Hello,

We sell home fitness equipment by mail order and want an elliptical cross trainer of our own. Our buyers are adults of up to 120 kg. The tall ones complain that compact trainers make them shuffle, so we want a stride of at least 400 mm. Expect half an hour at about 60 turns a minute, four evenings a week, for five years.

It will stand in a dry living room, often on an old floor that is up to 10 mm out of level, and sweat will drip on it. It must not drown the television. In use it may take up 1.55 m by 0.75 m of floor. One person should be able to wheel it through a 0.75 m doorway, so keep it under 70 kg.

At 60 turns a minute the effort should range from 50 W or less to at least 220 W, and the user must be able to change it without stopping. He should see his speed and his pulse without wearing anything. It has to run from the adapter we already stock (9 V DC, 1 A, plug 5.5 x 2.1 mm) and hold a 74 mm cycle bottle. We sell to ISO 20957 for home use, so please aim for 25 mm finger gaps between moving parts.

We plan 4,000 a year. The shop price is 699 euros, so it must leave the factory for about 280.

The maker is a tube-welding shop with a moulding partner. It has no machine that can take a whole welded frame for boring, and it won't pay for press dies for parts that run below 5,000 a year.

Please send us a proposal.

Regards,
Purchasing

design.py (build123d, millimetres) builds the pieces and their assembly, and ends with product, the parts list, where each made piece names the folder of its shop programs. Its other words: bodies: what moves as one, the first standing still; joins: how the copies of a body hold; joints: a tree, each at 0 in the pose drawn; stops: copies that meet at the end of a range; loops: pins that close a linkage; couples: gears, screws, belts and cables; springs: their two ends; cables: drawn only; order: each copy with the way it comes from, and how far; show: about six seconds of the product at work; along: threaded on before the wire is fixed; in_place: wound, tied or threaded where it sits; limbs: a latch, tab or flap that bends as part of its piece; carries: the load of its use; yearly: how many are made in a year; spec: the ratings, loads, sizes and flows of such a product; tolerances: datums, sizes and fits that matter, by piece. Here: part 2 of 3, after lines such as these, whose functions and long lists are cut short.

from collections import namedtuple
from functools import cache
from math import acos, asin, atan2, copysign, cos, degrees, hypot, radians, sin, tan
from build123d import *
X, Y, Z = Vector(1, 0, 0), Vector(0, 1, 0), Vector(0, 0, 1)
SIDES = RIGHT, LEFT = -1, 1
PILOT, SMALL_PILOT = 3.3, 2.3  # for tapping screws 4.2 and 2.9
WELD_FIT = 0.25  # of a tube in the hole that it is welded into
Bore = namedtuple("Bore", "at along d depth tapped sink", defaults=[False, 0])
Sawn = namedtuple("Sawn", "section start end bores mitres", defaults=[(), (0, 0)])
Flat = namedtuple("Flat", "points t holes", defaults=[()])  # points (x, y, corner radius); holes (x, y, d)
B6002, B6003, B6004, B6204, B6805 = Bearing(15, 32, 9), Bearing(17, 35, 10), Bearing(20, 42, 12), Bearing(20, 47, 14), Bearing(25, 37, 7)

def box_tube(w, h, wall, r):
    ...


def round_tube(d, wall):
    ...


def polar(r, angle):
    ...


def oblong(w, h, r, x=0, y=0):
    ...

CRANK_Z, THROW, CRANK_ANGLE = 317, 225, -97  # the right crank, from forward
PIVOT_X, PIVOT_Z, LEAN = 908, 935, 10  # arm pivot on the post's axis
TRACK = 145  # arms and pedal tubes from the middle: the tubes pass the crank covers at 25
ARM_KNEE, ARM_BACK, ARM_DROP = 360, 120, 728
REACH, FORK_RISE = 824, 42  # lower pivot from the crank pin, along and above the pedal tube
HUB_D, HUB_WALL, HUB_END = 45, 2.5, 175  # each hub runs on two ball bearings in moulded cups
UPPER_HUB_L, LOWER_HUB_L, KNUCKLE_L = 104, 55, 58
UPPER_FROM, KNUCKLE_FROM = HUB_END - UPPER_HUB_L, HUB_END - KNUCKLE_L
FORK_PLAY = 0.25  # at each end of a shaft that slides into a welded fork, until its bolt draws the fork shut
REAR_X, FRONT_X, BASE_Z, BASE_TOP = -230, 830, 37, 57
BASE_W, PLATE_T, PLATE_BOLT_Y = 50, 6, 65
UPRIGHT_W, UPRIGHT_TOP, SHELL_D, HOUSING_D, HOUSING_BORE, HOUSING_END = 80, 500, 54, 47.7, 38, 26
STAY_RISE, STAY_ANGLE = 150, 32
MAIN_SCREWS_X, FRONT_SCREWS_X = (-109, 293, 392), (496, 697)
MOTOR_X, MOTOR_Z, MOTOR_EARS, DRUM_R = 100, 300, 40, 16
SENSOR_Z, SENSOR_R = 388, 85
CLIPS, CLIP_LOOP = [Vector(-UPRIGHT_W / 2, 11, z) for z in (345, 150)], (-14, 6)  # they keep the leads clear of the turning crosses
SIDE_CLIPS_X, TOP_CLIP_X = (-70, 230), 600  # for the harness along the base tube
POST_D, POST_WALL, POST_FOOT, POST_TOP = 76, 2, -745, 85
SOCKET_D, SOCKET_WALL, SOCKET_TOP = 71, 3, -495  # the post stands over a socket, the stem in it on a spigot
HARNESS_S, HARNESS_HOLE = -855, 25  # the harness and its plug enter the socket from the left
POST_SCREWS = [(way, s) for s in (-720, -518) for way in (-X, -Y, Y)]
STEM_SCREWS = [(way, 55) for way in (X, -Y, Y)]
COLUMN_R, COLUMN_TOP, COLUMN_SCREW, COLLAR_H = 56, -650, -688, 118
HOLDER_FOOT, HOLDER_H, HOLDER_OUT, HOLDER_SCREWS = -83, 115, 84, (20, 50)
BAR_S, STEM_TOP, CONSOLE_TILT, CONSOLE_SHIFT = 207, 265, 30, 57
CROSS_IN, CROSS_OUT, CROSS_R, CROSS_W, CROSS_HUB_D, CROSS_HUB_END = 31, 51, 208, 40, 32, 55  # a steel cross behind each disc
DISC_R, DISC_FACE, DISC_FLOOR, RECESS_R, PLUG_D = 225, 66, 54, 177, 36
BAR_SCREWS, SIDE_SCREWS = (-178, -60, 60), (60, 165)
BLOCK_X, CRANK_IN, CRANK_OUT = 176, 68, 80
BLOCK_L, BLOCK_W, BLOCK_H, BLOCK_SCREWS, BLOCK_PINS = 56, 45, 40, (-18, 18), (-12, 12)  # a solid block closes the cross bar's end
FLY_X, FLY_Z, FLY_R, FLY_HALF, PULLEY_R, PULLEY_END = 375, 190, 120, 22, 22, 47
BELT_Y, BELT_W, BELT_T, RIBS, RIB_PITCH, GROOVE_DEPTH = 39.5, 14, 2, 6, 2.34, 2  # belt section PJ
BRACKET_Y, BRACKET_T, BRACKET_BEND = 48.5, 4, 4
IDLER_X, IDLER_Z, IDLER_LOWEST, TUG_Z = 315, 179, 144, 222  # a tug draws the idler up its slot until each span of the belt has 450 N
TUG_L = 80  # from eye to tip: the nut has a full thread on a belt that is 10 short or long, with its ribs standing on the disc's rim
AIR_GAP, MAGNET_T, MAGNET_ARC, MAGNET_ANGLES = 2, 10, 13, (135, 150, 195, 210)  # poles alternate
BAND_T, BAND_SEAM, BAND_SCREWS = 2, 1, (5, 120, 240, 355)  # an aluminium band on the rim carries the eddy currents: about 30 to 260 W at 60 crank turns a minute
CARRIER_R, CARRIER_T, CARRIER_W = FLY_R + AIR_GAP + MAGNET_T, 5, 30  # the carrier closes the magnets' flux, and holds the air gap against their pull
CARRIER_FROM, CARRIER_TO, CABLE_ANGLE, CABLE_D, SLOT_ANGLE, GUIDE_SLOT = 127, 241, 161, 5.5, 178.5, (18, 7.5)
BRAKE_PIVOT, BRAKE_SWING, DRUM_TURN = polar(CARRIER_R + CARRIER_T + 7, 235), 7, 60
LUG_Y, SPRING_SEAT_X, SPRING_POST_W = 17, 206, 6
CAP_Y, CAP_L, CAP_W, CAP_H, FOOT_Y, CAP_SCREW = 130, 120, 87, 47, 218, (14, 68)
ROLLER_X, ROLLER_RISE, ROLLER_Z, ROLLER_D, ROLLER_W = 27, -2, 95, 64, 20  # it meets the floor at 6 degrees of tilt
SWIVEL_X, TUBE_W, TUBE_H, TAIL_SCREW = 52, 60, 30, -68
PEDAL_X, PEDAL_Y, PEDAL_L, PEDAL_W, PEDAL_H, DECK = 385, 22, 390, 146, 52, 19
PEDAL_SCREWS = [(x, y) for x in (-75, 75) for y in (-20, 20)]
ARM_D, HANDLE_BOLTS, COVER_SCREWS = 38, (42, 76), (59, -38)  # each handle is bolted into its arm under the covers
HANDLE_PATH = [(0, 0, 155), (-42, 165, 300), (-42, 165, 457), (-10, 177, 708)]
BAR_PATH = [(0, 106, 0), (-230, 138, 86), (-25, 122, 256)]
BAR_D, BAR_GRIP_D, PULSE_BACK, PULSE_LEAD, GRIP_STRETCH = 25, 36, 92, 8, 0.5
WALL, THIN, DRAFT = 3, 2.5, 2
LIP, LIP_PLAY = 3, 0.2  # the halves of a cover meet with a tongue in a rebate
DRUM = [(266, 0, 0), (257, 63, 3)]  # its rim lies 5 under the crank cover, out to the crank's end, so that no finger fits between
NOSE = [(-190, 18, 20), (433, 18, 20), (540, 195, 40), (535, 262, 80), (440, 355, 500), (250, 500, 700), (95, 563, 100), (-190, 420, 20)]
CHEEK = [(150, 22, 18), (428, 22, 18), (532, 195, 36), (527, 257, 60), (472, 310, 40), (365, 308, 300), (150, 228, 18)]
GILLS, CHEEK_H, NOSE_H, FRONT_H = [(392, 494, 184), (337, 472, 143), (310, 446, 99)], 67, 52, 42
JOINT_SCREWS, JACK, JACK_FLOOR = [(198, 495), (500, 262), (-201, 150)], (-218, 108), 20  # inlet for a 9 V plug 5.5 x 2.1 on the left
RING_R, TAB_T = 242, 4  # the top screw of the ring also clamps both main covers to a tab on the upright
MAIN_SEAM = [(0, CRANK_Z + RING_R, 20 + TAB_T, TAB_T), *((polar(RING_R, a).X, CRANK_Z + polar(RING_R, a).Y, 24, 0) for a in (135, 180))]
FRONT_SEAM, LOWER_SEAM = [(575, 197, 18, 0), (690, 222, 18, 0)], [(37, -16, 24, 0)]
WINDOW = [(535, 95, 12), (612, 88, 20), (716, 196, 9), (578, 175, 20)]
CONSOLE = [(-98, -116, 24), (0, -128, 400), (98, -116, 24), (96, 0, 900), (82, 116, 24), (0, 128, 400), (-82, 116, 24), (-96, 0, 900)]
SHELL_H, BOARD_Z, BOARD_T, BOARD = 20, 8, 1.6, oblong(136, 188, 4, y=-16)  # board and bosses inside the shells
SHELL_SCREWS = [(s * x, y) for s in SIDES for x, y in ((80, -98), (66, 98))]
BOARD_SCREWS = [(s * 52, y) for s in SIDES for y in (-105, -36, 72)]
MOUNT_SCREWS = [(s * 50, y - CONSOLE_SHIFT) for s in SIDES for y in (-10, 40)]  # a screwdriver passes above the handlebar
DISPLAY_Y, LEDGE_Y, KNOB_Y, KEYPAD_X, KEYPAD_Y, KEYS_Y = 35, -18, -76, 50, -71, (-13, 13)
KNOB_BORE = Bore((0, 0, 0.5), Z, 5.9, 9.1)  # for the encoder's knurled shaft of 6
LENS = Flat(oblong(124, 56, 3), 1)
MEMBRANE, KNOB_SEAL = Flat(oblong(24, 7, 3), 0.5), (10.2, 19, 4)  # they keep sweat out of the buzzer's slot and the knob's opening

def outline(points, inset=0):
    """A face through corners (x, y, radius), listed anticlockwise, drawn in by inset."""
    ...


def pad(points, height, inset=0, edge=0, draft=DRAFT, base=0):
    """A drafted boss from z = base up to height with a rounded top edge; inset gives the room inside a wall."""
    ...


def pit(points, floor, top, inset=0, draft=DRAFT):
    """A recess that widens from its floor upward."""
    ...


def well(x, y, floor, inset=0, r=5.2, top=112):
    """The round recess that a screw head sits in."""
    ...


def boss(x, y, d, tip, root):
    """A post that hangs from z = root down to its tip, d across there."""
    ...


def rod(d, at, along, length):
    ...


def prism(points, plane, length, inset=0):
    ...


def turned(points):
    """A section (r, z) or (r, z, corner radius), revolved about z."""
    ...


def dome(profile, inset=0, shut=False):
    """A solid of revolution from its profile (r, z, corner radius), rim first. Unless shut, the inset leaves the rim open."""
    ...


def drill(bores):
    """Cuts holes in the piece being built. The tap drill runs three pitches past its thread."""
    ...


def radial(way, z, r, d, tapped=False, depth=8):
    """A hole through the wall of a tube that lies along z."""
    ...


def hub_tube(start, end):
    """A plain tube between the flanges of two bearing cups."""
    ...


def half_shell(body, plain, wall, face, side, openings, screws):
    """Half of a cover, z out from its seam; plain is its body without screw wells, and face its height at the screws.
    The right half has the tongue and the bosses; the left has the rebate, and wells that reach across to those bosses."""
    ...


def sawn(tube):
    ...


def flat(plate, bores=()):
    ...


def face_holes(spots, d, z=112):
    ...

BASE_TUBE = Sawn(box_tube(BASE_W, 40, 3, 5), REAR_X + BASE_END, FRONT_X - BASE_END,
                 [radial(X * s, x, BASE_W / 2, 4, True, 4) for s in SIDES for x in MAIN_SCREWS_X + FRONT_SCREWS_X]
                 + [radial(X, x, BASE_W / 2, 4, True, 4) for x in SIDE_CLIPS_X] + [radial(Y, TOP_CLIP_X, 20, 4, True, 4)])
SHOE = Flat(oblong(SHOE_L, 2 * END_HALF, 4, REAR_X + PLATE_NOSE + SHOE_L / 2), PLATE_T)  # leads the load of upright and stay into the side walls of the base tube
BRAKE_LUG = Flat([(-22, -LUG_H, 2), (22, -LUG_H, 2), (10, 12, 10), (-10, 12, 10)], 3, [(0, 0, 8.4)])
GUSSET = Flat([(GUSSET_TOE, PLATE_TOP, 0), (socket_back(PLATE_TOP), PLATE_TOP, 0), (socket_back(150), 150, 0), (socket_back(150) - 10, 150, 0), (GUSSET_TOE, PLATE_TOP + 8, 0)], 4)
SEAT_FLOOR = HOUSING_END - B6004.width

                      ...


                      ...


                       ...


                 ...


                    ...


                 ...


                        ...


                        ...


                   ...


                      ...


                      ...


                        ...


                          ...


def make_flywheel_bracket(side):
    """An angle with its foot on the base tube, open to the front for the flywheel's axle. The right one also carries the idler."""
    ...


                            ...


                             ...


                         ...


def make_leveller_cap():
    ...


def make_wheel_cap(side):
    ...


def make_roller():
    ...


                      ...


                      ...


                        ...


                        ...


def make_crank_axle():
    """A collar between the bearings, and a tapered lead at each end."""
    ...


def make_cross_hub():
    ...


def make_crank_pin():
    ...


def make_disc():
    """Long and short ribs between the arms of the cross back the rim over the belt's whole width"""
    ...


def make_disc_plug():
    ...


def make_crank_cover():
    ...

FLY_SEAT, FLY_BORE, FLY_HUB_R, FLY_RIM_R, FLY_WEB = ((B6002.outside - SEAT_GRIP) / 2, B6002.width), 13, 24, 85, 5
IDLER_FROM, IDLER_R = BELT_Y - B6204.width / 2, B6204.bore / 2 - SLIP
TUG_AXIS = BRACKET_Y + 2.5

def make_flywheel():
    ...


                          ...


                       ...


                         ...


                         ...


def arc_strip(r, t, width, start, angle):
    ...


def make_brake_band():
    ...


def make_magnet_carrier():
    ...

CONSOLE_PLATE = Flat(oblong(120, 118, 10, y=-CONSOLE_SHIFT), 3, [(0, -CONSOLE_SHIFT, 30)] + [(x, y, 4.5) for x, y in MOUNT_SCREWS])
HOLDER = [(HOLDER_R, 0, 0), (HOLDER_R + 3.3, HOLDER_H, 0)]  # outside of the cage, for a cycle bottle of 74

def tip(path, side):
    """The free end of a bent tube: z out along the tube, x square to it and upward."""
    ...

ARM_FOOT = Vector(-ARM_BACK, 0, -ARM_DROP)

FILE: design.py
def upper_cover_body(inset):
    with BuildPart() as part:
        add(Rot(-90, 0, 0) * dome([(15, -58, 0), (37, -55, 6), (37, 98, 9), (15, 104, 0)], inset, shut=True))
        add(Rot(0, 90, 0) * dome([(15, -74, 0), (31.5, -72.5, 3), (31.5, 42, 3), (2, 45, 0)], inset, shut=True))
        split(bisect_by=Plane.XY)
        add([well(0, y, ARM_D / 2 + THIN, inset, 4.6) for y in COVER_SCREWS], mode=Mode.SUBTRACT)
    return part.part


def upper_cover_openings():
    return [rod(ARM_D + 1.5, (0, -70, 0), Y, 20), rod(ARM_D + 1.5, (0, 92, 0), Y, 20), rod(HUB_D + 3, (-80, 0, 0), X, 14)]

def make_upper_cover(side):
    with BuildPart() as part:
        add(upper_cover_body(0))
        add([upper_cover_body(THIN), *upper_cover_openings()], mode=Mode.SUBTRACT)
        drill(face_holes([(0, y) for y in COVER_SCREWS], 4.5))
    return part.part if side == RIGHT else part.part.mirror(Plane.XY)


# ======== Pedal tubes and pedals
SLEEVE_D, SLEEVE_END = 25, 18.9
BUSH_D, BUSH_BORE, SWIVEL_PLAY = 20, 14, 0.05  # a bush ISO 2795 is H7 once pressed in, so the play comes off the shaft
KNUCKLE_HUB = hub_tube(KNUCKLE_FROM, HUB_END)
KNUCKLE_SPACER = (17.4, 22, KNUCKLE_L - 2 * B6003.width)
KNUCKLE_CHEEK = Flat([(-4, -19, 3), (SWIVEL_X + 19, -19, 18), (SWIVEL_X + 19, 19, 18), (-4, 19, 3)], 6, [(SWIVEL_X, 0, 8.4)])
SWIVEL_SLEEVE = Sawn(round_tube(SLEEVE_D, 3), -SLEEVE_END, SLEEVE_END, [Bore((0, 0, SLEEVE_END), -Z, BUSH_D, 2 * SLEEVE_END)])
SWIVEL_R, SWIVEL_END, SWIVEL_BORE = (BUSH_BORE - SWIVEL_PLAY) / 2, HUB_D / 2 - FORK_PLAY, 8.5
SWIVEL_SHAFT = [(SWIVEL_R - 0.3, -SWIVEL_END), (SWIVEL_R, 0.5 - SWIVEL_END), (SWIVEL_R, SWIVEL_END - 0.5), (SWIVEL_R - 0.3, SWIVEL_END)]
FORK_CHEEK = Flat([(-24, -FORK_RISE - 4, 3), (24, -FORK_RISE - 4, 3), (21, 21, 20), (-21, 21, 20)], 4, [(0, 0, 8.4)])
PEDAL_PLATE = Flat(oblong(310, 90, 8), 6)
PEDAL_TAPS = [Bore((x, y, PEDAL_PLATE.t), -Z, 6, PEDAL_PLATE.t, True) for x, y in PEDAL_SCREWS]
PEDAL_TUBE = Sawn(box_tube(TUBE_W, TUBE_H, 2, 8), 28, REACH + 28,
                  [radial(Y, SWIVEL_X, TUBE_H / 2, SLEEVE_D + WELD_FIT, depth=TUBE_H)] + [radial(X * s, REACH + TAIL_SCREW, TUBE_W / 2, PILOT) for s in SIDES]
                  + [radial(Y, PEDAL_X + x, TUBE_H / 2, 12) for x, y in PEDAL_SCREWS if y < 0])
PEDAL = [(-PEDAL_L / 2, -PEDAL_W / 2, 20), (PEDAL_L / 2 - 12, -PEDAL_W / 2, 26), (PEDAL_L / 2 + 4, 0, 120), (PEDAL_L / 2 - 12, PEDAL_W / 2, 26), (-PEDAL_L / 2, PEDAL_W / 2, 20)]
PEDAL_RIM, PEDAL_SEAT = 15, 5


def make_knuckle_hub(): return sawn(KNUCKLE_HUB)
def make_knuckle_spacer(): return ring(*KNUCKLE_SPACER)
def make_knuckle_cheek(): return flat(KNUCKLE_CHEEK)
def make_swivel_sleeve(): return sawn(SWIVEL_SLEEVE)
def make_swivel_shaft(): return turned([(SWIVEL_BORE / 2, -SWIVEL_END), *SWIVEL_SHAFT, (SWIVEL_BORE / 2, SWIVEL_END)])
def make_fork_cheek(): return flat(FORK_CHEEK)
def make_pedal_plate(): return flat(PEDAL_PLATE, PEDAL_TAPS)
def make_pedal_tube(): return sawn(PEDAL_TUBE)


def make_knuckle_cap():
    r = HUB_D / 2
    return turned([(0, 10), (r - 1.6, 10, 1.5), (r - 1.5, 0), (r - 0.65, 0), (r - 0.55, -8), (r + 2.2, -8), (r + 1.9, 12.2, 3.5), (0, 12.2)])


@cache
def lower_cover_body(inset):
    """A drum over the fork."""
    with BuildPart() as part:
        add([pad(oblong(102, 120, 50, y=-20), 50, inset, edge=17), pad(oblong(58, 80, 28, y=-20), 52.5, inset, edge=1.5)])
        add([pad(oblong(60, 39, 4, TAIL_SCREW + 14, -FORK_RISE), TUBE_W / 2 + THIN, inset, edge=3), pad(oblong(44, 36, 12, TAIL_SCREW + 18, -20), 17, inset, edge=4)])
    return part.part


def lower_cover_openings():
    return [pad([(-8, -45, 20), (104, 90, 20), (-55, 90, 20)], ARM_D / 2 + 2.5, edge=18, base=-LIP),
            pad(oblong(20, TUBE_H + 2.4, 1, TAIL_SCREW - 18, -FORK_RISE), TUBE_W / 2 - 0.01, draft=1, base=-LIP)]


def make_lower_cover(side):
    with BuildPart() as part:
        add(half_shell(lower_cover_body, lower_cover_body, THIN, 48, side, lower_cover_openings(), LOWER_SEAM))
        drill(face_holes([(TAIL_SCREW, -FORK_RISE)], 4.5))
    return part.part if side == RIGHT else part.part.mirror(Plane.XY)


def pedal_body(inset):
    """The right pedal: a rim that is high at the toe and along the inner side."""
    with BuildPart() as part:
        add(pad(PEDAL, PEDAL_H, inset, edge=4, draft=3))
        add(pit(shrunk(PEDAL, PEDAL_RIM), DECK, 80, inset, draft=3), mode=Mode.SUBTRACT)
        for y, rise in ((0, 95), (-100, -170)):
            add(prism([(-250, DECK + 4, 0), (rise, DECK + 4, 30), (rise + 85, PEDAL_H + 6, 0), (rise + 85, 99, 0), (-250, 99, 0)], Plane.XZ.offset(y), 100, -inset), mode=Mode.SUBTRACT)
    return part.part


def shrunk(points, by):
    """An outline that is symmetric about x, drawn in."""
    return [(x - copysign(by, x), y - copysign(by, y) * bool(y), r - by * 0.8) for x, y, r in points]


def pedal_wells():
    return [well(x, y, PEDAL_SEAT, r=7, top=DECK + 5) for x, y in PEDAL_SCREWS]


def make_pedal(side):
    """A shell with a ribbed tread."""
    with BuildPart() as ribs:
        for y in (-42, 0, 42):
            add(pit(oblong(PEDAL_L + 10, 1.7, 0, y=y), 0, PEDAL_H, draft=0.6))
        for x in (-150, -100, -50, 0, 50, 100, 150):
            add(pit(oblong(1.7, PEDAL_W, 0, x), 0, PEDAL_H, draft=0.6))
        add(pedal_body(WALL / 2), mode=Mode.INTERSECT)
    with BuildPart() as part:
        add(pedal_body(0))
        add(pedal_body(WALL), mode=Mode.SUBTRACT)
        add([ribs.part, *[boss(x, y, 19, 0, DECK - 1) for x, y in PEDAL_SCREWS]])
        with BuildSketch(Plane.XY.offset(DECK)):
            with Locations((-5, 0)), GridLocations(15.5, 0, 22, 1):
                SlotOverall(PEDAL_W - 44, 5, rotation=90)
        extrude(amount=1.6, taper=15)  # the tread
        add(pedal_wells(), mode=Mode.SUBTRACT)
        drill([Bore((x, y, PEDAL_SEAT), -Z, 6.6, PEDAL_SEAT, sink=13.5) for x, y in PEDAL_SCREWS])
    return part.part if side == RIGHT else part.part.mirror(Plane.XZ)


# ======== Covers: x forward, y up, z out from the middle
def plan(points, inset):
    """All that lies under a line (x, z, corner radius) seen from above, listed from the front."""
    return prism([(points[-1][0], -20, 0), (points[0][0], -20, 0), *points], Plane.XZ.offset(-600), 620, inset)


def plinth(side_view, top_view, inset):
    """A low, flaring part of a cover, with its upper edge rounded."""
    with BuildPart() as part:
        add(pad(side_view, 115, inset))
        add(plan(top_view, inset), mode=Mode.INTERSECT)
        tops = part.faces().filter_by(lambda f: f.normal_at().Y > 0.5)
        walls = part.faces().filter_by(lambda f: abs(f.normal_at().Y) < 1e-6 and f.normal_at().Z > -0.5)
        fillet([edge for edge in tops.edges() if edge in walls.edges()], 9 - inset)
    return part.part


def base_wells(places, inset):
    return [well(x, BASE_Z, BASE_W / 2 + WALL, inset) for x in places]


def frame_notches(x):
    """Room for the base tube and for the stabilizer at x."""
    return [pad(oblong(FRONT_X - REAR_X - 40, 130, 2, (FRONT_X + REAR_X) / 2), BASE_W / 2, base=-LIP), pad(oblong(86, 2 * BASE_TOP + 6, 3, x), 115, draft=1, base=-LIP)]


@cache
def main_cover_shape(inset):
    with BuildPart() as cheek:
        add(pad(CHEEK, CHEEK_H, inset, edge=12))
        add(Solid.make_cone(212, 370, 22.5, Plane((0, CRANK_Z, CHEEK_H - 22 - inset))), mode=Mode.SUBTRACT)
        add(rod(740, (0, CRANK_Z, CHEEK_H + 0.5 - inset), Z, 9), mode=Mode.SUBTRACT)
    with BuildPart() as tail:
        add(pad([(-258, 70, 6), (-150, 70, 6), (-150, 225, 6), (-240, 225, 6)], 60, inset))
        add(plan([(-140, 48, 0), (-190, 48, 30), (-262, 10, 0)], inset), mode=Mode.INTERSECT)
    with BuildPart() as flare:
        add(Pos(-172, 0) * Rot(-90, 0, 0) * dome([(84, 62, 0), (84, 74, 0), (52, 98, 40), (44, 175, 0)], inset))  # its rim runs down into the foot
        split(bisect_by=Plane.XY)
    with BuildPart() as brow:
        add(pad([(250, 258, 0), (478, 292, 8), (440, 345, 5)], CHEEK_H, inset))
        split(bisect_by=Plane((440, 345, NOSE_H - 1), z_dir=(-0.11, 0.24, 1)).offset(-inset), keep=Keep.BOTTOM)
    foot = plinth([(-290, 21, 0), (-15, 21, 0), (-15, 48, 0), (-120, 74, 400), (-290, 96, 0)], [(-5, 34, 0), (-110, 68, 200), (-186, 104, 16), (-260, 104, 28), (-264, -10, 0)], inset)
    with BuildPart() as part:
        add(Pos(0, CRANK_Z) * dome(DRUM, inset))
        add([pad(NOSE, NOSE_H, inset, edge=14), cheek.part, brow.part, tail.part, flare.part, foot])
        for start, end, y in GILLS:
            add(pit([(start, y - 10, 2), (end - 8, y - 10, 6), (end, y + 10, 6), (start + 10, y + 10, 2)], CHEEK_H - 3, CHEEK_H + 2, inset, draft=40), mode=Mode.SUBTRACT)
    return part.part

def main_cover_body(inset, side):
    with BuildPart() as part:
        add(main_cover_shape(inset))
        add(base_wells(MAIN_SCREWS_X, inset) + [well(x, y, WALL if side == RIGHT else 14, inset) for x, y in JOINT_SCREWS], mode=Mode.SUBTRACT)
        if side == LEFT:
            add(well(*JACK, JACK_FLOOR, inset, 7), mode=Mode.SUBTRACT)
    return part.part

def make_main_cover(side):
    with BuildPart() as part:
        add(half_shell(lambda inset: main_cover_body(inset, side), main_cover_shape, WALL, DRUM[-1][1], side, frame_notches(REAR_X), MAIN_SEAM))
        if side == LEFT:
            add([boss(x, y, 8.5, 0, 12) for x, y in JOINT_SCREWS])
            drill(face_holes([JACK], 8.2))
        drill(face_holes([(0, CRANK_Z)], 2 * DISC_R + 6) + face_holes([(x, BASE_Z) for x in MAIN_SCREWS_X], 4.5) + face_holes(JOINT_SCREWS, 4.5 if side == RIGHT else PILOT))
    return part.part if side == RIGHT else part.part.mirror(Plane.XY)


COLUMN = Pos(PIVOT_X, PIVOT_Z) * Rot(0, 0, -LEAN) * Rot(-90, 0, 0)
COLUMN_SCREW_AT = tuple((COLUMN * Pos(0, 0, COLUMN_SCREW)).position)[:2]


@cache
def front_cover_body(inset):
    skirt = plinth([(400, 18, 0), (890, 18, 0), (890, 78, 0), (775, 117, 40), (620, 56, 420), (400, 90, 0)], [(866, -10, 0), (862, 102, 24), (786, 102, 20), (660, 54, 200), (390, 54, 0)], inset)
    with BuildPart() as column:
        add(COLUMN * Pos(0, 0, COLUMN_TOP) * dome([(20, -218, 0), (COLUMN_R, -216, 4), (COLUMN_R, -1.2, 3), (20, -0.2, 0)], inset, shut=True))
        split(bisect_by=Plane.XY)
    with BuildPart() as part:
        add([pad([(410, 30, 20), (760, 30, 20), (790, 292, 20), (620, 218, 500), (410, 212, 20)], FRONT_H, inset, edge=15), skirt, column.part])
        add([pit(WINDOW, -1, 70, inset, draft=8), well(*COLUMN_SCREW_AT, POST_D / 2 + WALL, inset), *base_wells(FRONT_SCREWS_X, inset)], mode=Mode.SUBTRACT)
    return part.part


def front_cover_openings():
    return [*frame_notches(FRONT_X), pad(NOSE, 70, -0.7, base=-LIP), COLUMN * rod(POST_D + 2, (0, 0, COLUMN_TOP - 10), Z, 20)]


def make_front_cover(side):
    with BuildPart() as part:
        add(half_shell(front_cover_body, front_cover_body, WALL, FRONT_H, side, front_cover_openings(), FRONT_SEAM))
        drill(face_holes([(x, BASE_Z) for x in FRONT_SCREWS_X] + [COLUMN_SCREW_AT], 4.5))
    return part.part if side == RIGHT else part.part.mirror(Plane.XY)


# ======== Console: z out from the seam between its shells
def console_front_body(inset):
    with BuildPart() as part:
        add(pad(CONSOLE, SHELL_H - 5, inset, edge=5))
        add(pad([(x * 0.89, y * 0.92, r * 0.8) for x, y, r in CONSOLE], SHELL_H, inset, edge=3))
        add(pad(oblong(116, 12, 5, y=LEDGE_Y), SHELL_H + 8, inset, edge=3))
    return part.part


def make_console_front():
    with BuildPart() as part:
        add(console_front_body(0))
        add(console_front_body(THIN), mode=Mode.SUBTRACT)
        for spots, tip_z in ((SHELL_SCREWS, 0), (BOARD_SCREWS, BOARD_Z + BOARD_T)):
            add([boss(x, y, 6, tip_z, SHELL_H - 1.5) for x, y in spots])
            drill([Bore((x, y, tip_z), Z, SMALL_PILOT, min(12, SHELL_H - 1.5 - tip_z)) for x, y in spots])
        with BuildSketch(Plane.XY.offset(SHELL_H)):
            with Locations((0, DISPLAY_Y)):
                add(outline(LENS.points, -0.2))
        extrude(amount=-LENS.t, mode=Mode.SUBTRACT)
        with BuildSketch(Plane.XY.offset(SHELL_H)):
            with Locations((0, DISPLAY_Y)):
                RectangleRounded(112, 46, 2)
            with Locations(*[(s * KEYPAD_X, KEYPAD_Y + y) for s in SIDES for y in KEYS_Y]):
                RectangleRounded(25, 19, 4.5)
            with Locations((0, KNOB_Y)):
                Circle(7)
            with Locations((0, KNOB_Y - 31)):
                SlotOverall(16, 3)  # for the buzzer
        extrude(amount=-THIN - 0.5, mode=Mode.SUBTRACT)
    return part.part


def console_back_body(inset):
    with BuildPart() as part:
        add(pad(CONSOLE, SHELL_H, inset, edge=8))
        add([well(x, y, THIN, inset, 3.4) for x, y in SHELL_SCREWS], mode=Mode.SUBTRACT)
    return part.part


def make_console_back():
    with BuildPart() as part:
        add(console_back_body(0))
        add(console_back_body(THIN), mode=Mode.SUBTRACT)
        add([boss(x, y, 8.4, SHELL_H - 11, SHELL_H - 1) for x, y in MOUNT_SCREWS])
        drill(face_holes(SHELL_SCREWS, 3.2) + face_holes(MOUNT_SCREWS, PILOT) + face_holes([(0, -CONSOLE_SHIFT)], 26))
    return part.part


def keypad_body(inset):
    room = SHELL_H - THIN - BOARD_Z - BOARD_T
    with BuildPart() as part:
        add(pad(oblong(33, 53, 5), room + 0.1, inset))
        add([pad(oblong(24.6, 18.6, 4.3, y=y), room + 5, inset, edge=2) for y in KEYS_Y])
    return part.part


def make_keypad():
    """Two rubber keys on one skirt; a stem under each stands just over its tactile switch."""
    with BuildPart() as part:
        add(keypad_body(0))
        add(keypad_body(1), mode=Mode.SUBTRACT)
        add([boss(0, y, 3.5, 5.25, 12.4) for y in KEYS_Y])
    return part.part


def knob_moulding():
    return turned([(0, 9), (2.5, 9), (2.7, 0.5), (5, 0.5), (5.2, 10), (17, 10), (20, 0), (22.5, 0), (19, 12.5, 2), (15, 12.5), (14, 12), (0, 12)])


def make_knob():
    with BuildPart() as part:
        add(knob_moulding())
        drill([KNOB_BORE])
    return part.part


def make_lens(): return flat(LENS)
def make_board(): return flat(Flat(BOARD, BOARD_T, [(x, y, 3.2) for x, y in BOARD_SCREWS] + [(0, KNOB_Y + s * 5.6, 2.6) for s in SIDES]))


# ======== Bought parts
def ring(bore, outside, height):
    return turned([(bore / 2, 0), (outside / 2, 0), (outside / 2, height), (bore / 2, height)])


def bearing_ring(bore, outside, width, inner):
    race = bore + 0.32 * (outside - bore)
    return ring(bore, race, width) if inner else ring(race + 0.5, outside, width)


def hexagon(flats, height, bore=0):
    with BuildPart() as part:
        with BuildSketch():
            RegularPolygon(flats / 2, 6, major_radius=False)
            if bore:
                Circle(bore / 2, mode=Mode.SUBTRACT)
        extrude(amount=height)
    return part.part


def hex_bolt(d, length, flats, height):
    return hexagon(flats, height) + rod(d, (0, 0, 0), -Z, length)


def lock_nut(d, flats, height, collar):
    return hexagon(flats, height, d) + ring(d, 0.9 * flats, height + collar)


def round_head(d, length, head, height, tapping=False):
    point = [(0.1 * d, -length), (d / 2, 0.8 * d - length)] if tapping else [(d / 2, -length)]
    screw = turned([(0, -length), *point, (d / 2, 0), (head / 2, 0), (head / 2, 0.3 * height), (0.28 * head, height), (0, height)])
    return screw - Pos(0, 0, height / 2) * hexagon(0.6 * d, height)


def countersunk(d, length):
    return turned([(0, -length), (d / 2, -length), (d / 2, -0.62 * d), (1.12 * d, 0), (0, 0)]) - Pos(0, 0, -0.4 * d) * hexagon(0.63 * d, d)


def curved_washer(tube):
    return Pos(0, 0, -3) * ring(8.4, 18, 4.5) - rod(tube, (-20, 0, -tube / 2), X, 40)


def make_belt():
    """Round the disc's rim, back over the idler and round the flywheel's pulley; its ribs are left off"""
    with BuildPart() as part:
        for more, mode in ((BELT_T, Mode.ADD), (0, Mode.SUBTRACT)):
            wheels = [(Vector(0, CRANK_Z), DISC_R + 0.1 + more), (Vector(IDLER_X, IDLER_Z), more - BELT_T - B6204.outside / 2), (Vector(FLY_X, FLY_Z), PULLEY_R + more)]
            spans = []
            for (a, ra), (b, rb) in zip(wheels, wheels[1:] + wheels[:1]):
                way = (b - a).normalized().rotate(Axis.Z, degrees(asin((ra - rb) / (b - a).length)))
                spans.append((a + way.cross(Z) * ra, b + way.cross(Z) * rb, way))
            with BuildSketch():
                with BuildLine():
                    for (start, end, way), following in zip(spans, spans[1:] + spans[:1]):
                        Line(start, end)
                        TangentArc(end, following[0], tangent=way)
                make_face()
            extrude(amount=BELT_W / 2, both=True, mode=mode)
    return part.part


def make_tug():
    """A flat eye under the idler's screw, and a stud that lies in the bracket's slot; z along the stud."""
    with BuildPart() as part:
        add([prism(oblong(20, 33, 9, y=6.5), Plane.XZ.offset(BRACKET_Y + BRACKET_T - TUG_AXIS), 2), rod(6, (0, 0, TUG_L), -Z, TUG_L - 15)])
        drill([Bore((0, 0, 0), -Y, 8.4, 4)])
    return part.part


def make_gear_motor():
    back = UPRIGHT_W / 2 - MOTOR_X
    with BuildPart() as part:
        add(prism(oblong(70, 60, 4, back + 35), Plane.XY.offset(6), 15))
        add([prism(oblong(2, 2 * MOTOR_EARS + 14, 0, back + 1), Plane.XY.offset(-10), 31), rod(25, (back + 16, 0, 6), -Z, 26)])
        drill([Bore((back, s * MOTOR_EARS, 0), X, 4.5, 2) for s in SIDES] + [Bore((0, 0, 6), Z, 6.1, 8)])
    return part.part


def make_cable_drum():
    return turned([(0, -5), (DRUM_R + 2, -5), (DRUM_R + 2, -2), (DRUM_R - 0.8, -1), (DRUM_R - 0.8, 1), (DRUM_R + 2, 2), (DRUM_R + 2, 5.8), (3, 5.8), (3, 13.9), (0, 13.9)])


def make_speed_sensor():
    with BuildPart() as part:
        add([prism(oblong(12, 34, 2, y=5), Plane.XY, 12), prism(oblong(24, 12, 2, 9), Plane.XY, 2)])
        drill(face_holes([(15, 0)], 4.5))
    return part.part


def make_cable_clip():
    with BuildPart() as part:
        add([prism(oblong(10, 19, 0, y=-4.5), Plane.XY, 2), rod(12, (-5, *CLIP_LOOP), X, 10)])
        drill([Bore((-5, *CLIP_LOOP), X, 9, 10), *face_holes([(0, 0)], 4.5)])
    return part.part


def make_pulse_sensor():
    """A stepped saddle with two steel contacts; x along the grip."""
    r = BAR_GRIP_D / 2
    with BuildPart() as part:
        add([pad(oblong(86, 27, 11), r + 4, edge=4, base=11), pad(oblong(88, 31, 12), r - 3, edge=1, base=8)])
        add([pad(oblong(32, 14, 5, s * 21), r + 5, edge=0.8, base=r) for s in SIDES])
        add([rod(BAR_GRIP_D, (-50, 0, 0), X, 100), well(0, 0, r + 2, r=3.2)], mode=Mode.SUBTRACT)
        drill(face_holes([(0, 0)], 3.2))
    return part.part


def make_encoder(): return prism(oblong(12, 12, 0.5), Plane.XY, 6.5) + ring(6.1, 7, 11)
def make_encoder_shaft(): return rod(6, (0, 0, 6.6), Z, 13.4)  # without its knurl
def make_display(): return prism(oblong(124, 56, 1), Plane.XY, 7.5)
def make_bar_plug(): return turned([(0, -14), (10.54, -14), (10.54, 0), (BAR_GRIP_D / 2, 0), (BAR_GRIP_D / 2, 4, 3), (0, 6)])  # without the fins that grip
def make_grommet(): return turned([(9, -7), (HARNESS_HOLE / 2 + 0.3, -7), (HARNESS_HOLE / 2 + 0.3, 0), (15, 0), (15, 2), (9, 2)])
def make_weld_nut(): return hexagon(17, 8, 10) + Pos(0, 0, -1.2) * ring(10, 12.4, 1.2)
def make_post_nut(): return turned([(4, -15), (5.5, -15), (5.5, -0.5), (6, 0), (4, 0)])  # without the bulge that setting raises
def make_spring_pin(): return turned([(2.5, 0), (3.6, 0), (4, 2), (4, 18), (3.6, 20), (2.5, 20)])  # without its slot
def make_shoulder_screw(): return ring(5, 13, 5.5) + turned([(0, -51), (3, -51), (3, -40), (4, -40), (4, 2), (0, 2)])
def make_wire_terminal(): return turned([(0, -6), (2.5, -6), (2.5, 14), (1.8, 14), (1.8, 26), (0, 26)])
def make_swivel_bush(): return turned([(BUSH_BORE / 2, -11), (BUSH_D / 2 + 0.02, -11), (BUSH_D / 2 + 0.02, 0), (13, 0), (13, 3), (BUSH_BORE / 2, 3)])
def make_rivet_nut(): return turned([(4, -10), (5.5, -10), (5.5, 0), (7.5, 0), (7.5, 1.5), (4, 1.5)])  # without the bulge that setting raises
def make_levelling_foot(): return turned([(0, 0), (36, 0, 2), (36, 9, 3), (10, 12), (4, 12), (4, 40), (0, 40)])
def make_jack(): return turned([(0, -13), (3.25, -13), (3.25, -8), (4, -8), (4, 0), (5, 0), (5, 2), (2.8, 2), (2.8, -7), (0, -7)])


# ======== Where the copies stand
def on(frame, at, along, across=None):
    """A place in a frame, with the piece's z along a direction."""
    return frame * Plane(at, x_dir=across, z_dir=along).location


def four_bar(side):
    """The frames of a side's crank, pedal tube and arm, with the linkage closed."""
    crank = polar(1, CRANK_ANGLE + 90 * (1 + side))
    pin, pivot = Vector(0, CRANK_Z) + crank * THROW, Vector(PIVOT_X, PIVOT_Z)
    link, span = hypot(REACH, FORK_RISE), pivot - pin
    heading = degrees(atan2(span.Y, span.X) - acos((link ** 2 + span.length ** 2 - ARM_FOOT.length ** 2) / (2 * link * span.length)))
    hang = pin + polar(link, heading) - pivot
    return (on(WORLD, (0, 0, CRANK_Z), Y * side, (crank.X, 0, crank.Y)),
            Pos(pin.X, side * TRACK, pin.Y) * Rot(0, degrees(atan2(FORK_RISE, REACH)) - heading, 0),
            Pos(PIVOT_X, side * TRACK, PIVOT_Z) * Rot(0, degrees(atan2(-ARM_DROP, -ARM_BACK) - atan2(hang.Y, hang.X)), 0))


def each(places):
    """The places of the right side, then those of the left."""
    return [at for side in SIDES for at in (places(side) if isinstance(places(side), list) else [places(side)])]


WORLD, FLIP, FACING = Location(), Rot(180, 0, 0), Rot(90, 0, 0)  # FACING: a piece's y up and its z to the right
CRANK, TUBE, SWING = ({s: four_bar(s)[k] for s in SIDES} for k in range(3))
MAST = Pos(PIVOT_X, 0, PIVOT_Z) * Rot(0, LEAN, 0)
UPPER = {s: on(SWING[s], (0, -s * TRACK, 0), Y * s) for s in SIDES}  # hub axes, z outward from the middle
KNUCKLE = {s: on(TUBE[s], (0, -s * TRACK, 0), Y * s) for s in SIDES}
LOWER = {s: TUBE[s] * Pos(REACH, 0, FORK_RISE) * FACING for s in SIDES}
SWIVEL = {s: TUBE[s] * Pos(SWIVEL_X, 0, 0) for s in SIDES}
TREAD = {s: TUBE[s] * Pos(PEDAL_X, s * PEDAL_Y, TUBE_H / 2 + PEDAL_PLATE.t) for s in SIDES}
FLY = Pos(FLY_X, 0, FLY_Z) * FACING
BRAKE = FLY * Pos(BRAKE_PIVOT)
IDLER, TUG = Pos(IDLER_X, 0, IDLER_Z) * FACING, Pos(IDLER_X, -TUG_AXIS, IDLER_Z)
TERMINAL = on(FLY, polar(CARRIER_R, CABLE_ANGLE), polar(1, CABLE_ANGLE), Z)
CLIP_SEATS = [*(on(WORLD, at, -X, Z) for at in CLIPS), *(on(WORLD, (x, BASE_W / 2, BASE_Z), Y, X) for x in SIDE_CLIPS_X), on(WORLD, (TOP_CLIP_X, 0, BASE_TOP), Z, -X)]
MOTOR = Pos(MOTOR_X, 0, MOTOR_Z) * FACING
BAR = Pos((MAST * Pos(0, 0, BAR_S)).position)
PULSE = {s: on(BAR * tip(BAR_PATH, s), (0, 0, -PULSE_BACK), X, Z) for s in SIDES}
SEAM = Pos((MAST * Pos(0, 0, STEM_TOP)).position) * Rot(0, -CONSOLE_TILT, 0) * Rot(0, 0, -90) * Pos(0, CONSOLE_SHIFT, CONSOLE_PLATE.t + SHELL_H)
BOARD_TOP = SEAM * Pos(0, 0, BOARD_Z + BOARD_T)
HOLDER_AT = MAST * Pos(-HOLDER_OUT, 0, HOLDER_FOOT)
ROLLER = {s: Pos(FRONT_X + ROLLER_X, s * (CAP_Y + ROLLER_Z), BASE_Z + ROLLER_RISE) * Rot(-90 * s, 0, 0) for s in SIDES}
FOOT_BOLTS = [(x, s * PLATE_BOLT_Y) for x in (REAR_X, FRONT_X) for s in SIDES]
DISC_SCREWS = [(x, 0) for x in BAR_SCREWS] + [(0, s * y) for s in SIDES for y in SIDE_SCREWS]
HUB_ENDS = each(lambda s: [UPPER[s] * Pos(0, 0, HUB_END), LOWER[s] * Pos(0, 0, LOWER_HUB_L / 2), LOWER[s] * FLIP * Pos(0, 0, LOWER_HUB_L / 2), KNUCKLE[s] * Pos(0, 0, HUB_END),
                           KNUCKLE[s] * Pos(0, 0, KNUCKLE_FROM) * FLIP])
SHAFT_ENDS = each(lambda s: [UPPER[s] * Pos(0, 0, HUB_END), KNUCKLE[s] * Pos(0, 0, HUB_END), CRANK[s] * Pos(0, 0, CROSS_HUB_END)])
POST_SEATS = [on(MAST, way * POST_D / 2 + Z * s, way, Z) for way, s in POST_SCREWS + STEM_SCREWS]
HANDLE_SEATS = each(lambda s: [on(SWING[s], (ARM_D / 2, 0, z), X, Z) for z in HANDLE_BOLTS])
JACK_AT = on(WORLD, (JACK[0], JACK_FLOOR, JACK[1]), Y)

AT = {
    "Base tube": [on(WORLD, (0, 0, BASE_Z), X, Y)],
    "End plate": [on(WORLD, (x, 0, BASE_Z), X * s, Y * s) for x, s in ((BASE_TUBE.start, -1), (BASE_TUBE.end, 1))],
    "Foot plate": [Pos(REAR_X, 0, BASE_TOP), Pos(FRONT_X, 0, BASE_TOP) * Rot(0, 0, 180)],
    "Weld nut": [Pos(x, y, BASE_TOP + PLATE_T) for x, y in FOOT_BOLTS],
    "Grommet": [on(MAST, (0, SOCKET_D / 2, HARNESS_S), Y)], "Cover tab": [Pos(0, -20 - TAB_T / 2, 0)], "Crank shell": [CRANK[RIGHT]],

    "Shoe": [Pos(0, 0, BASE_TOP)], "Upright": [WORLD], "Post socket": [MAST], "Gusset": [FACING * Pos(0, 0, -GUSSET.t / 2)], "Crank housing": [CRANK[RIGHT]],

    "Stay": [Pos(UPRIGHT_W / 2 + STAY_RISE * tan(radians(STAY_ANGLE)), 0, BASE_TOP + SHOE.t) * Rot(0, -STAY_ANGLE, 0)],
    "Spring post": [Pos(SPRING_SEAT_X - SPRING_POST_W / 2, 0, 0)],
    "Brake lug": [BRAKE * Pos(0, 0, z) for z in (LUG_Y, -LUG_Y - BRAKE_LUG.t)],
    "Right flywheel bracket": [Pos(FLY_X, 0, BASE_TOP)], "Left flywheel bracket": [Pos(FLY_X, 0, BASE_TOP)],
    "Rear stabilizer": [Pos(REAR_X, 0, BASE_Z) * FACING], "Front stabilizer": [Pos(FRONT_X, 0, BASE_Z) * FACING],
    "Crush sleeve": [Pos(x, y, BASE_Z) for x, y in FOOT_BOLTS],
    "Stabilizer washer": [Pos(x, y, BASE_Z - 20) * FLIP for x, y in FOOT_BOLTS],
    "Stabilizer bolt": [Pos(x, y, BASE_Z - 22) * FLIP for x, y in FOOT_BOLTS],
    "Leveller cap": each(lambda s: on(WORLD, (REAR_X, s * CAP_Y, BASE_Z), Y * s, X * -s)),
    "Rivet nut": each(lambda s: Pos(REAR_X, s * FOOT_Y, BASE_Z - 20) * FLIP),
    "Levelling foot": each(lambda s: Pos(REAR_X, s * FOOT_Y, 0)),
    "Right wheel cap": [Pos(FRONT_X, -CAP_Y, BASE_Z) * FACING], "Left wheel cap": [Pos(FRONT_X, CAP_Y, BASE_Z) * FACING],
    "Roller": each(ROLLER.get), "Roller pin": each(lambda s: ROLLER[s] * Pos(0, 0, CAP_L - ROLLER_Z - 40)),
    "Crank bearing inner": each(lambda s: CRANK[s] * Pos(0, 0, SEAT_FLOOR)),
    "Crank axle": [CRANK[RIGHT]],
    "Cross hub": each(CRANK.get), "Disc": each(CRANK.get), "Crank cover": each(CRANK.get),
    "Cross bar": each(lambda s: on(CRANK[s], (0, 0, (CROSS_IN + CROSS_OUT) / 2), X, Y)),
    "Cross arm": each(lambda s: [on(CRANK[s], (0, 0, (CROSS_IN + CROSS_OUT) / 2), Y * k, X * -k) for k in SIDES]),
    "Crank block": each(lambda s: on(CRANK[s], (BLOCK_X, 0, CRANK_IN - BLOCK_H / 2), X, Y)),
    "Spring pin": each(lambda s: [CRANK[s] * Pos(BLOCK_X, y, CRANK_IN - 10) for y in BLOCK_PINS]),
    "Disc screw": each(lambda s: [CRANK[s] * Pos(x, y, DISC_FLOOR) for x, y in DISC_SCREWS]),
    "Disc plug": each(lambda s: CRANK[s] * Pos(0, 0, DISC_FACE)),
    "Short crank": each(lambda s: CRANK[s] * Pos(0, 0, CRANK_IN)), "Crank pin": each(lambda s: CRANK[s] * Pos(THROW, 0, 0)),
    "Crank screw": each(lambda s: [CRANK[s] * Pos(BLOCK_X + x, 0, CRANK_OUT) for x in BLOCK_SCREWS]),
    "Crank cover screw": each(lambda s: CRANK[s] * Pos(BLOCK_X, 0, CRANK_OUT + THIN)),
    "Speed magnet": [CRANK[LEFT] * Pos(-SENSOR_R, 0, CROSS_IN) * FLIP],
    "Speed sensor": [on(WORLD, (-UPRIGHT_W / 2, 0, SENSOR_Z), -X, Z)], "Cable clip": CLIP_SEATS,
    "Flywheel": [FLY], "Flywheel axle": [FLY], "Brake band": [FLY], "Band screw": [on(FLY, polar(FLY_R - 0.04, a), polar(1, a)) for a in BAND_SCREWS],
    "Flywheel bearing inner": [FLY * Pos(0, 0, PULLEY_END - FLY_SEAT[1]), FLY * FLIP * Pos(0, 0, FLY_HALF - FLY_SEAT[1])],
    "Axle nut": [FLY * way * Pos(0, 0, BRACKET_Y + BRACKET_T) for way in (WORLD, FLIP)],
    "Belt": [FACING * Pos(0, 0, BELT_Y)],
    "Idler stud": [IDLER], "Idler bearing inner": [IDLER * Pos(0, 0, IDLER_FROM)], "Idler washer": [IDLER * Pos(0, 0, IDLER_FROM + B6204.width)],
    "Idler screw": [IDLER * Pos(0, 0, BRACKET_Y + BRACKET_T + 2)], "Tug": [TUG], "Tug plate": [TUG * Pos(0, 0, TUG_Z - IDLER_Z)], "Tug nut": [TUG * Pos(0, 0, TUG_Z - IDLER_Z + 3)],
    "Wire terminal": [TERMINAL], "Terminal nut": [TERMINAL * Pos(0, 0, CARRIER_T), TERMINAL * FLIP * Pos(0, 0, 0.06)],
    "Magnet carrier": [FLY], "Brake sleeve": [BRAKE], "Brake magnet": [FLY * Rot(0, 0, a) for a in MAGNET_ANGLES],
    "Brake pivot bolt": [BRAKE * Pos(0, 0, LUG_Y + BRAKE_LUG.t)], "Brake pivot nut": [BRAKE * FLIP * Pos(0, 0, LUG_Y + BRAKE_LUG.t)],
    "Brake spring": [on(WORLD, (SPRING_SEAT_X, 0, FLY_Z), X)],
    "Stop screw": [on(WORLD, (FLY_X - CARRIER_R + 0.13, 0, FLY_Z), X)], "Stop nut": [on(WORLD, (SPRING_SEAT_X - SPRING_POST_W, 0, FLY_Z), -X)],
    "Gear motor": [MOTOR], "Cable drum": [MOTOR],
    "Right main cover": [FACING], "Left main cover": [FACING], "Right front cover": [FACING], "Left front cover": [FACING],
    "Base screw": each(lambda s: [on(WORLD, (x, s * (BASE_W / 2 + WALL), BASE_Z), Y * s) for x in MAIN_SCREWS_X + FRONT_SCREWS_X])
    + [at * Pos(0, 0, 2) for at in CLIP_SEATS[2:]],  # ten for the covers, then three for the clips
    "Cover screw": each(lambda s: on(MAST, (0, s * (POST_D / 2 + WALL), COLUMN_SCREW), Y * s)),
    "Joint screw": [FACING * Pos(x, y, WALL) for x, y in JOINT_SCREWS],
    "Seam screw": [FACING * Pos(x, y, end - between - WALL) * FLIP for x, y, end, between in MAIN_SEAM + FRONT_SEAM],
    "Nose screw": each(lambda s: [LOWER[s] * Pos(x, y, end - THIN) * FLIP for x, y, end, _ in LOWER_SEAM]),
    "Unit screw": [on(MOTOR, (UPRIGHT_W / 2 - MOTOR_X + 2, s * MOTOR_EARS, 0), X) for s in SIDES] + [on(WORLD, (-UPRIGHT_W / 2 - 2, 0, SENSOR_Z + 15), -X)]
    + [at * Pos(0, 0, 2) for at in CLIP_SEATS[:2]],
    "Cap screw": each(lambda s: Pos(FRONT_X + CAP_SCREW[0], s * (CAP_Y + CAP_SCREW[1]), BASE_Z - CAP_H / 2 + 0.6) * FLIP),
    "Power jack": [JACK_AT], "Jack nut": [JACK_AT * FLIP * Pos(0, 0, WALL)],
    "Post": [MAST], "Pivot axle": [MAST * FACING], "Stem": [MAST], "Spigot": [MAST],
    "Post nut": [at * Pos(0, 0, (SOCKET_D - POST_D) / 2 - 0.25) for at in POST_SEATS],
    "Post washer": POST_SEATS, "Post screw": [at * Pos(0, 0, 1.5) for at in POST_SEATS],
    "Collar": [MAST * Pos(0, 0, COLUMN_TOP)], "Collar gasket": [MAST * Pos(0, 0, COLUMN_TOP + COLLAR_H)],
    "Post spacer": each(lambda s: on(MAST, (0, 0, 0), Y * s, Z)),
    "Bottle holder": [HOLDER_AT], "Holder screw": [on(HOLDER_AT, (HOLDER[0][0] - WALL - 0.35 + (HOLDER[1][0] - HOLDER[0][0]) * z / HOLDER_H, 0, z), -X) for z in HOLDER_SCREWS],
    "Console plate": [SEAM * Pos(0, 0, -SHELL_H - CONSOLE_PLATE.t)],
    "Right fixed bar": [BAR], "Left fixed bar": [BAR], "Right bar grip": [BAR], "Left bar grip": [BAR],
    "Bar plug": each(lambda s: BAR * tip(BAR_PATH, s)),
    "Pulse sensor": each(PULSE.get), "Pulse screw": each(lambda s: PULSE[s] * Pos(0, 0, BAR_GRIP_D / 2 + 2)),
    "Upper hub": each(UPPER.get), "Arm tube": each(SWING.get), "Handle socket": each(SWING.get), "Lower hub": each(LOWER.get), "Lower shaft": each(LOWER.get),
    "Link cup": HUB_ENDS, "Pivot cup": each(lambda s: UPPER[s] * Pos(0, 0, UPPER_FROM) * FLIP),
    "Link bearing inner": [at * Pos(0, 0, -B6003.width) for at in HUB_ENDS],
    "Pivot bearing inner": each(lambda s: UPPER[s] * Pos(0, 0, UPPER_FROM + B6805.width) * FLIP),
    "Knuckle spacer": each(lambda s: KNUCKLE[s] * Pos(0, 0, KNUCKLE_FROM + B6003.width)),
    "End washer": SHAFT_ENDS, "End bolt": [at * Pos(0, 0, 4) for at in SHAFT_ENDS],
    "Right handle": [SWING[RIGHT]], "Left handle": [SWING[LEFT]], "Right handle grip": [SWING[RIGHT]], "Left handle grip": [SWING[LEFT]],
    "Handle cap": each(lambda s: SWING[s] * tip(HANDLE_PATH, s)),
    "Handle bolt": [at * FLIP * Pos(0, 0, ARM_D) for at in HANDLE_SEATS], "Handle washer": HANDLE_SEATS, "Handle nut": [at * Pos(0, 0, 1.5) for at in HANDLE_SEATS],
    "Upper cover A": each(lambda s: on(SWING[s], (0, 0, 0), X * s, Y * s)),
    "Upper cover screw": each(lambda s: [on(SWING[s], (k * (ARM_D / 2 + THIN), 0, z), X * k) for k in SIDES for z in COVER_SCREWS]),
    "Knuckle hub": each(KNUCKLE.get), "Knuckle cap": each(lambda s: KNUCKLE[s] * Pos(0, 0, HUB_END)),
    "Knuckle cheek": each(lambda s: [TUBE[s] * way * Pos(0, 0, HUB_D / 2) for way in (WORLD, FLIP)]),
    "Pedal tube": each(lambda s: on(TUBE[s], (0, 0, 0), X, Y)), "Swivel sleeve": each(SWIVEL.get), "Swivel shaft": each(SWIVEL.get),
    "Swivel bush": each(lambda s: [SWIVEL[s] * way * Pos(0, 0, SLEEVE_END) for way in (WORLD, FLIP)]),
    "Swivel bolt": each(lambda s: SWIVEL[s] * Pos(0, 0, HUB_D / 2 + KNUCKLE_CHEEK.t)),
    "Fork cheek": each(lambda s: [on(LOWER[s], (0, 0, k * TUBE_W / 2), Z * k, X * k) for k in SIDES]),
    "Fork bolt": each(lambda s: LOWER[s] * Pos(0, 0, TUBE_W / 2 + FORK_CHEEK.t)),
    "Link nut": each(lambda s: [SWIVEL[s] * FLIP * Pos(0, 0, HUB_D / 2 + KNUCKLE_CHEEK.t), LOWER[s] * FLIP * Pos(0, 0, TUBE_W / 2 + FORK_CHEEK.t)]),
    "Pedal plate": each(lambda s: TREAD[s] * Pos(0, 0, -PEDAL_PLATE.t)), "Right pedal": [TREAD[RIGHT]], "Left pedal": [TREAD[LEFT]],
    "Pedal screw": each(lambda s: [TREAD[s] * Pos(x, y, PEDAL_SEAT - 0.03) for x, y in PEDAL_SCREWS]),
    "Lower cover A": each(LOWER.get), "Lower cover B": each(LOWER.get),
    "Lower cover screw": each(lambda s: [on(LOWER[s], (TAIL_SCREW, -FORK_RISE, k * (TUBE_W / 2 + THIN)), Z * k) for k in SIDES]),
    "Console front": [SEAM], "Console back": [SEAM * Rot(0, 180, 0)], "Board": [SEAM * Pos(0, 0, BOARD_Z)],
    "Buzzer membrane": [SEAM * Pos(0, KNOB_Y - 31, SHELL_H - THIN - MEMBRANE.t)], "Knob seal": [SEAM * Pos(0, KNOB_Y, SHELL_H)],
    "Lens": [SEAM * Pos(0, DISPLAY_Y, SHELL_H - LENS.t)], "Display": [BOARD_TOP * Pos(0, DISPLAY_Y, 0)],
    "Keypad": each(lambda s: BOARD_TOP * Pos(s * KEYPAD_X, KEYPAD_Y, 0)),
    "Encoder": [BOARD_TOP * Pos(0, KNOB_Y, 0)], "Encoder shaft": [BOARD_TOP * Pos(0, KNOB_Y, 0)], "Knob": [SEAM * Pos(0, KNOB_Y, SHELL_H + 1)],
    "Board screw": [on(SEAM, (x, y, BOARD_Z), -Z) for x, y in BOARD_SCREWS], "Shell screw": [on(SEAM, (x, y, -THIN), -Z) for x, y in SHELL_SCREWS],
    "Console screw": [on(SEAM, (x, y, -SHELL_H - CONSOLE_PLATE.t), -Z) for x, y in MOUNT_SCREWS],
}
AT["Upper cover B"] = AT["Upper cover A"]
AT.update({f"{kind} bearing outer": AT[f"{kind} bearing inner"] for kind in ("Crank", "Flywheel", "Idler", "Link", "Pivot")})

if __name__ == "__main__":
    def copies(name, piece):
        return [at * piece for at in AT[name]]

    assembly = Compound(children=[
        *copies("Base tube", make_base_tube()),  # Base tube
        *copies("End plate", make_end_plate()),  # End plate
        *copies("Foot plate", make_foot_plate()),  # Foot plate
        *copies("Weld nut", make_weld_nut()),  # Weld nut
        *copies("Grommet", make_grommet()),  # Grommet
        *copies("Shoe", make_shoe()),  # Shoe
        *copies("Upright", make_upright()),  # Upright
        *copies("Cover tab", make_cover_tab()),  # Cover tab
        *copies("Stay", make_stay()),  # Stay
        *copies("Spring post", make_spring_post()),  # Spring post
        *copies("Post socket", make_post_socket()),  # Post socket
        *copies("Gusset", make_gusset()),  # Gusset
        *copies("Crank shell", make_crank_shell()),  # Crank shell
        *copies("Crank housing", make_crank_housing()),  # Crank housing
        *copies("Brake lug", make_brake_lug()),  # Brake lug
        *copies("Right flywheel bracket", make_flywheel_bracket(RIGHT)),  # Right flywheel bracket
        *copies("Left flywheel bracket", make_flywheel_bracket(LEFT)),  # Left flywheel bracket
        *copies("Rear stabilizer", make_rear_stabilizer()),  # Rear stabilizer
        *copies("Front stabilizer", make_front_stabilizer()),  # Front stabilizer
        *copies("Crush sleeve", make_crush_sleeve()),  # Crush sleeve
        *copies("Stabilizer washer", ring(10.5, 20, 2)),  # Stabilizer washer
        *copies("Stabilizer bolt", hex_bolt(10, 60, 16, 6.4)),  # Stabilizer bolt
        *copies("Leveller cap", make_leveller_cap()),  # Leveller cap
        *copies("Rivet nut", make_rivet_nut()),  # Rivet nut
        *copies("Levelling foot", make_levelling_foot()),  # Levelling foot
        *copies("Right wheel cap", make_wheel_cap(RIGHT)),  # Right wheel cap
        *copies("Left wheel cap", make_wheel_cap(LEFT)),  # Left wheel cap
        *copies("Roller", make_roller()),  # Roller
        *copies("Roller pin", rod(8, (0, 0, 0), Z, 40)),  # Roller pin
        *copies("Cap screw", round_head(4.2, 9.5, 8, 3.5, True)),  # Cap screw
        *copies("Crank bearing inner", bearing_ring(*B6004, True)),  # Crank bearing inner
        *copies("Crank bearing outer", bearing_ring(*B6004, False)),  # Crank bearing outer
        *copies("Crank axle", make_crank_axle()),  # Crank axle
        *copies("Cross hub", make_cross_hub()),  # Cross hub
        *copies("Cross bar", make_cross_bar()),  # Cross bar
        *copies("Cross arm", make_cross_arm()),  # Cross arm
        *copies("Crank block", make_crank_block()),  # Crank block
        *copies("Disc", make_disc()),  # Disc
        *copies("Disc screw", round_head(5, 10, 9.5, 3.7)),  # Disc screw
        *copies("Disc plug", make_disc_plug()),  # Disc plug
        *copies("Short crank", make_short_crank()),  # Short crank
        *copies("Crank pin", make_crank_pin()),  # Crank pin
        *copies("Crank screw", round_head(10, 30, 17.5, 5.5)),  # Crank screw
        *copies("Spring pin", make_spring_pin()),  # Spring pin
        *copies("Crank cover", make_crank_cover()),  # Crank cover
        *copies("Crank cover screw", round_head(5, 10, 9.5, 3.7)),  # Crank cover screw
        *copies("Speed magnet", rod(12, (0, 0, 0), Z, 5)),  # Speed magnet
        *copies("Speed sensor", make_speed_sensor()),  # Speed sensor
        *copies("Flywheel", make_flywheel()),  # Flywheel
        *copies("Brake band", make_brake_band()),  # Brake band
        *copies("Band screw", countersunk(3, 8)),  # Band screw
        *copies("Flywheel axle", make_flywheel_axle()),  # Flywheel axle
        *copies("Flywheel bearing inner", bearing_ring(*B6002, True)),  # Flywheel bearing inner
        *copies("Flywheel bearing outer", bearing_ring(*B6002, False)),  # Flywheel bearing outer
        *copies("Axle nut", lock_nut(8, 13, 6.8, 2.4)),  # Axle nut
        *copies("Belt", make_belt()),  # Belt
        *copies("Idler stud", make_idler_stud()),  # Idler stud
        *copies("Idler bearing inner", bearing_ring(*B6204, True)),  # Idler bearing inner

        *copies("Idler bearing outer", bearing_ring(*B6204, False)),  # Idler bearing outer
        *copies("Idler washer", ring(20, 28, 2)),  # Idler washer
        *copies("Idler screw", round_head(8, 25, 14, 4.4)),  # Idler screw
        *copies("Tug", make_tug()),  # Tug
        *copies("Tug plate", flat(Flat(oblong(24, 10, 2), 3, [(0, 0, 6.4)]))),  # Tug plate
        *copies("Tug nut", lock_nut(6, 10, 5.2, 1.8)),  # Tug nut
        *copies("Magnet carrier", make_magnet_carrier()),  # Magnet carrier
        *copies("Brake sleeve", make_brake_sleeve()),  # Brake sleeve

        *copies("Brake magnet", arc_strip(CARRIER_R - MAGNET_T, MAGNET_T, CARRIER_W, -MAGNET_ARC / 2, MAGNET_ARC)),  # Brake magnet
        *copies("Brake pivot bolt", make_shoulder_screw()),  # Brake pivot bolt
        *copies("Brake pivot nut", lock_nut(6, 10, 5.2, 1.8)),  # Brake pivot nut
        *copies("Brake spring", make_brake_spring()),  # Brake spring
        *copies("Stop screw", hex_bolt(6, 55, 10, 4)),  # Stop screw
        *copies("Stop nut", lock_nut(6, 10, 5.2, 1.8)),  # Stop nut
        *copies("Wire terminal", make_wire_terminal()),  # Wire terminal
        *copies("Terminal nut", hexagon(8, 2.5, 5)),  # Terminal nut
        *copies("Gear motor", make_gear_motor()),  # Gear motor
        *copies("Cable drum", make_cable_drum()),  # Cable drum
        *copies("Cable clip", make_cable_clip()),  # Cable clip
        *copies("Unit screw", round_head(4.2, 9.5, 8, 3.5, True)),  # Unit screw
        *copies("Right main cover", make_main_cover(RIGHT)),  # Right main cover
        *copies("Left main cover", make_main_cover(LEFT)),  # Left main cover
        *copies("Right front cover", make_front_cover(RIGHT)),  # Right front cover
        *copies("Left front cover", make_front_cover(LEFT)),  # Left front cover
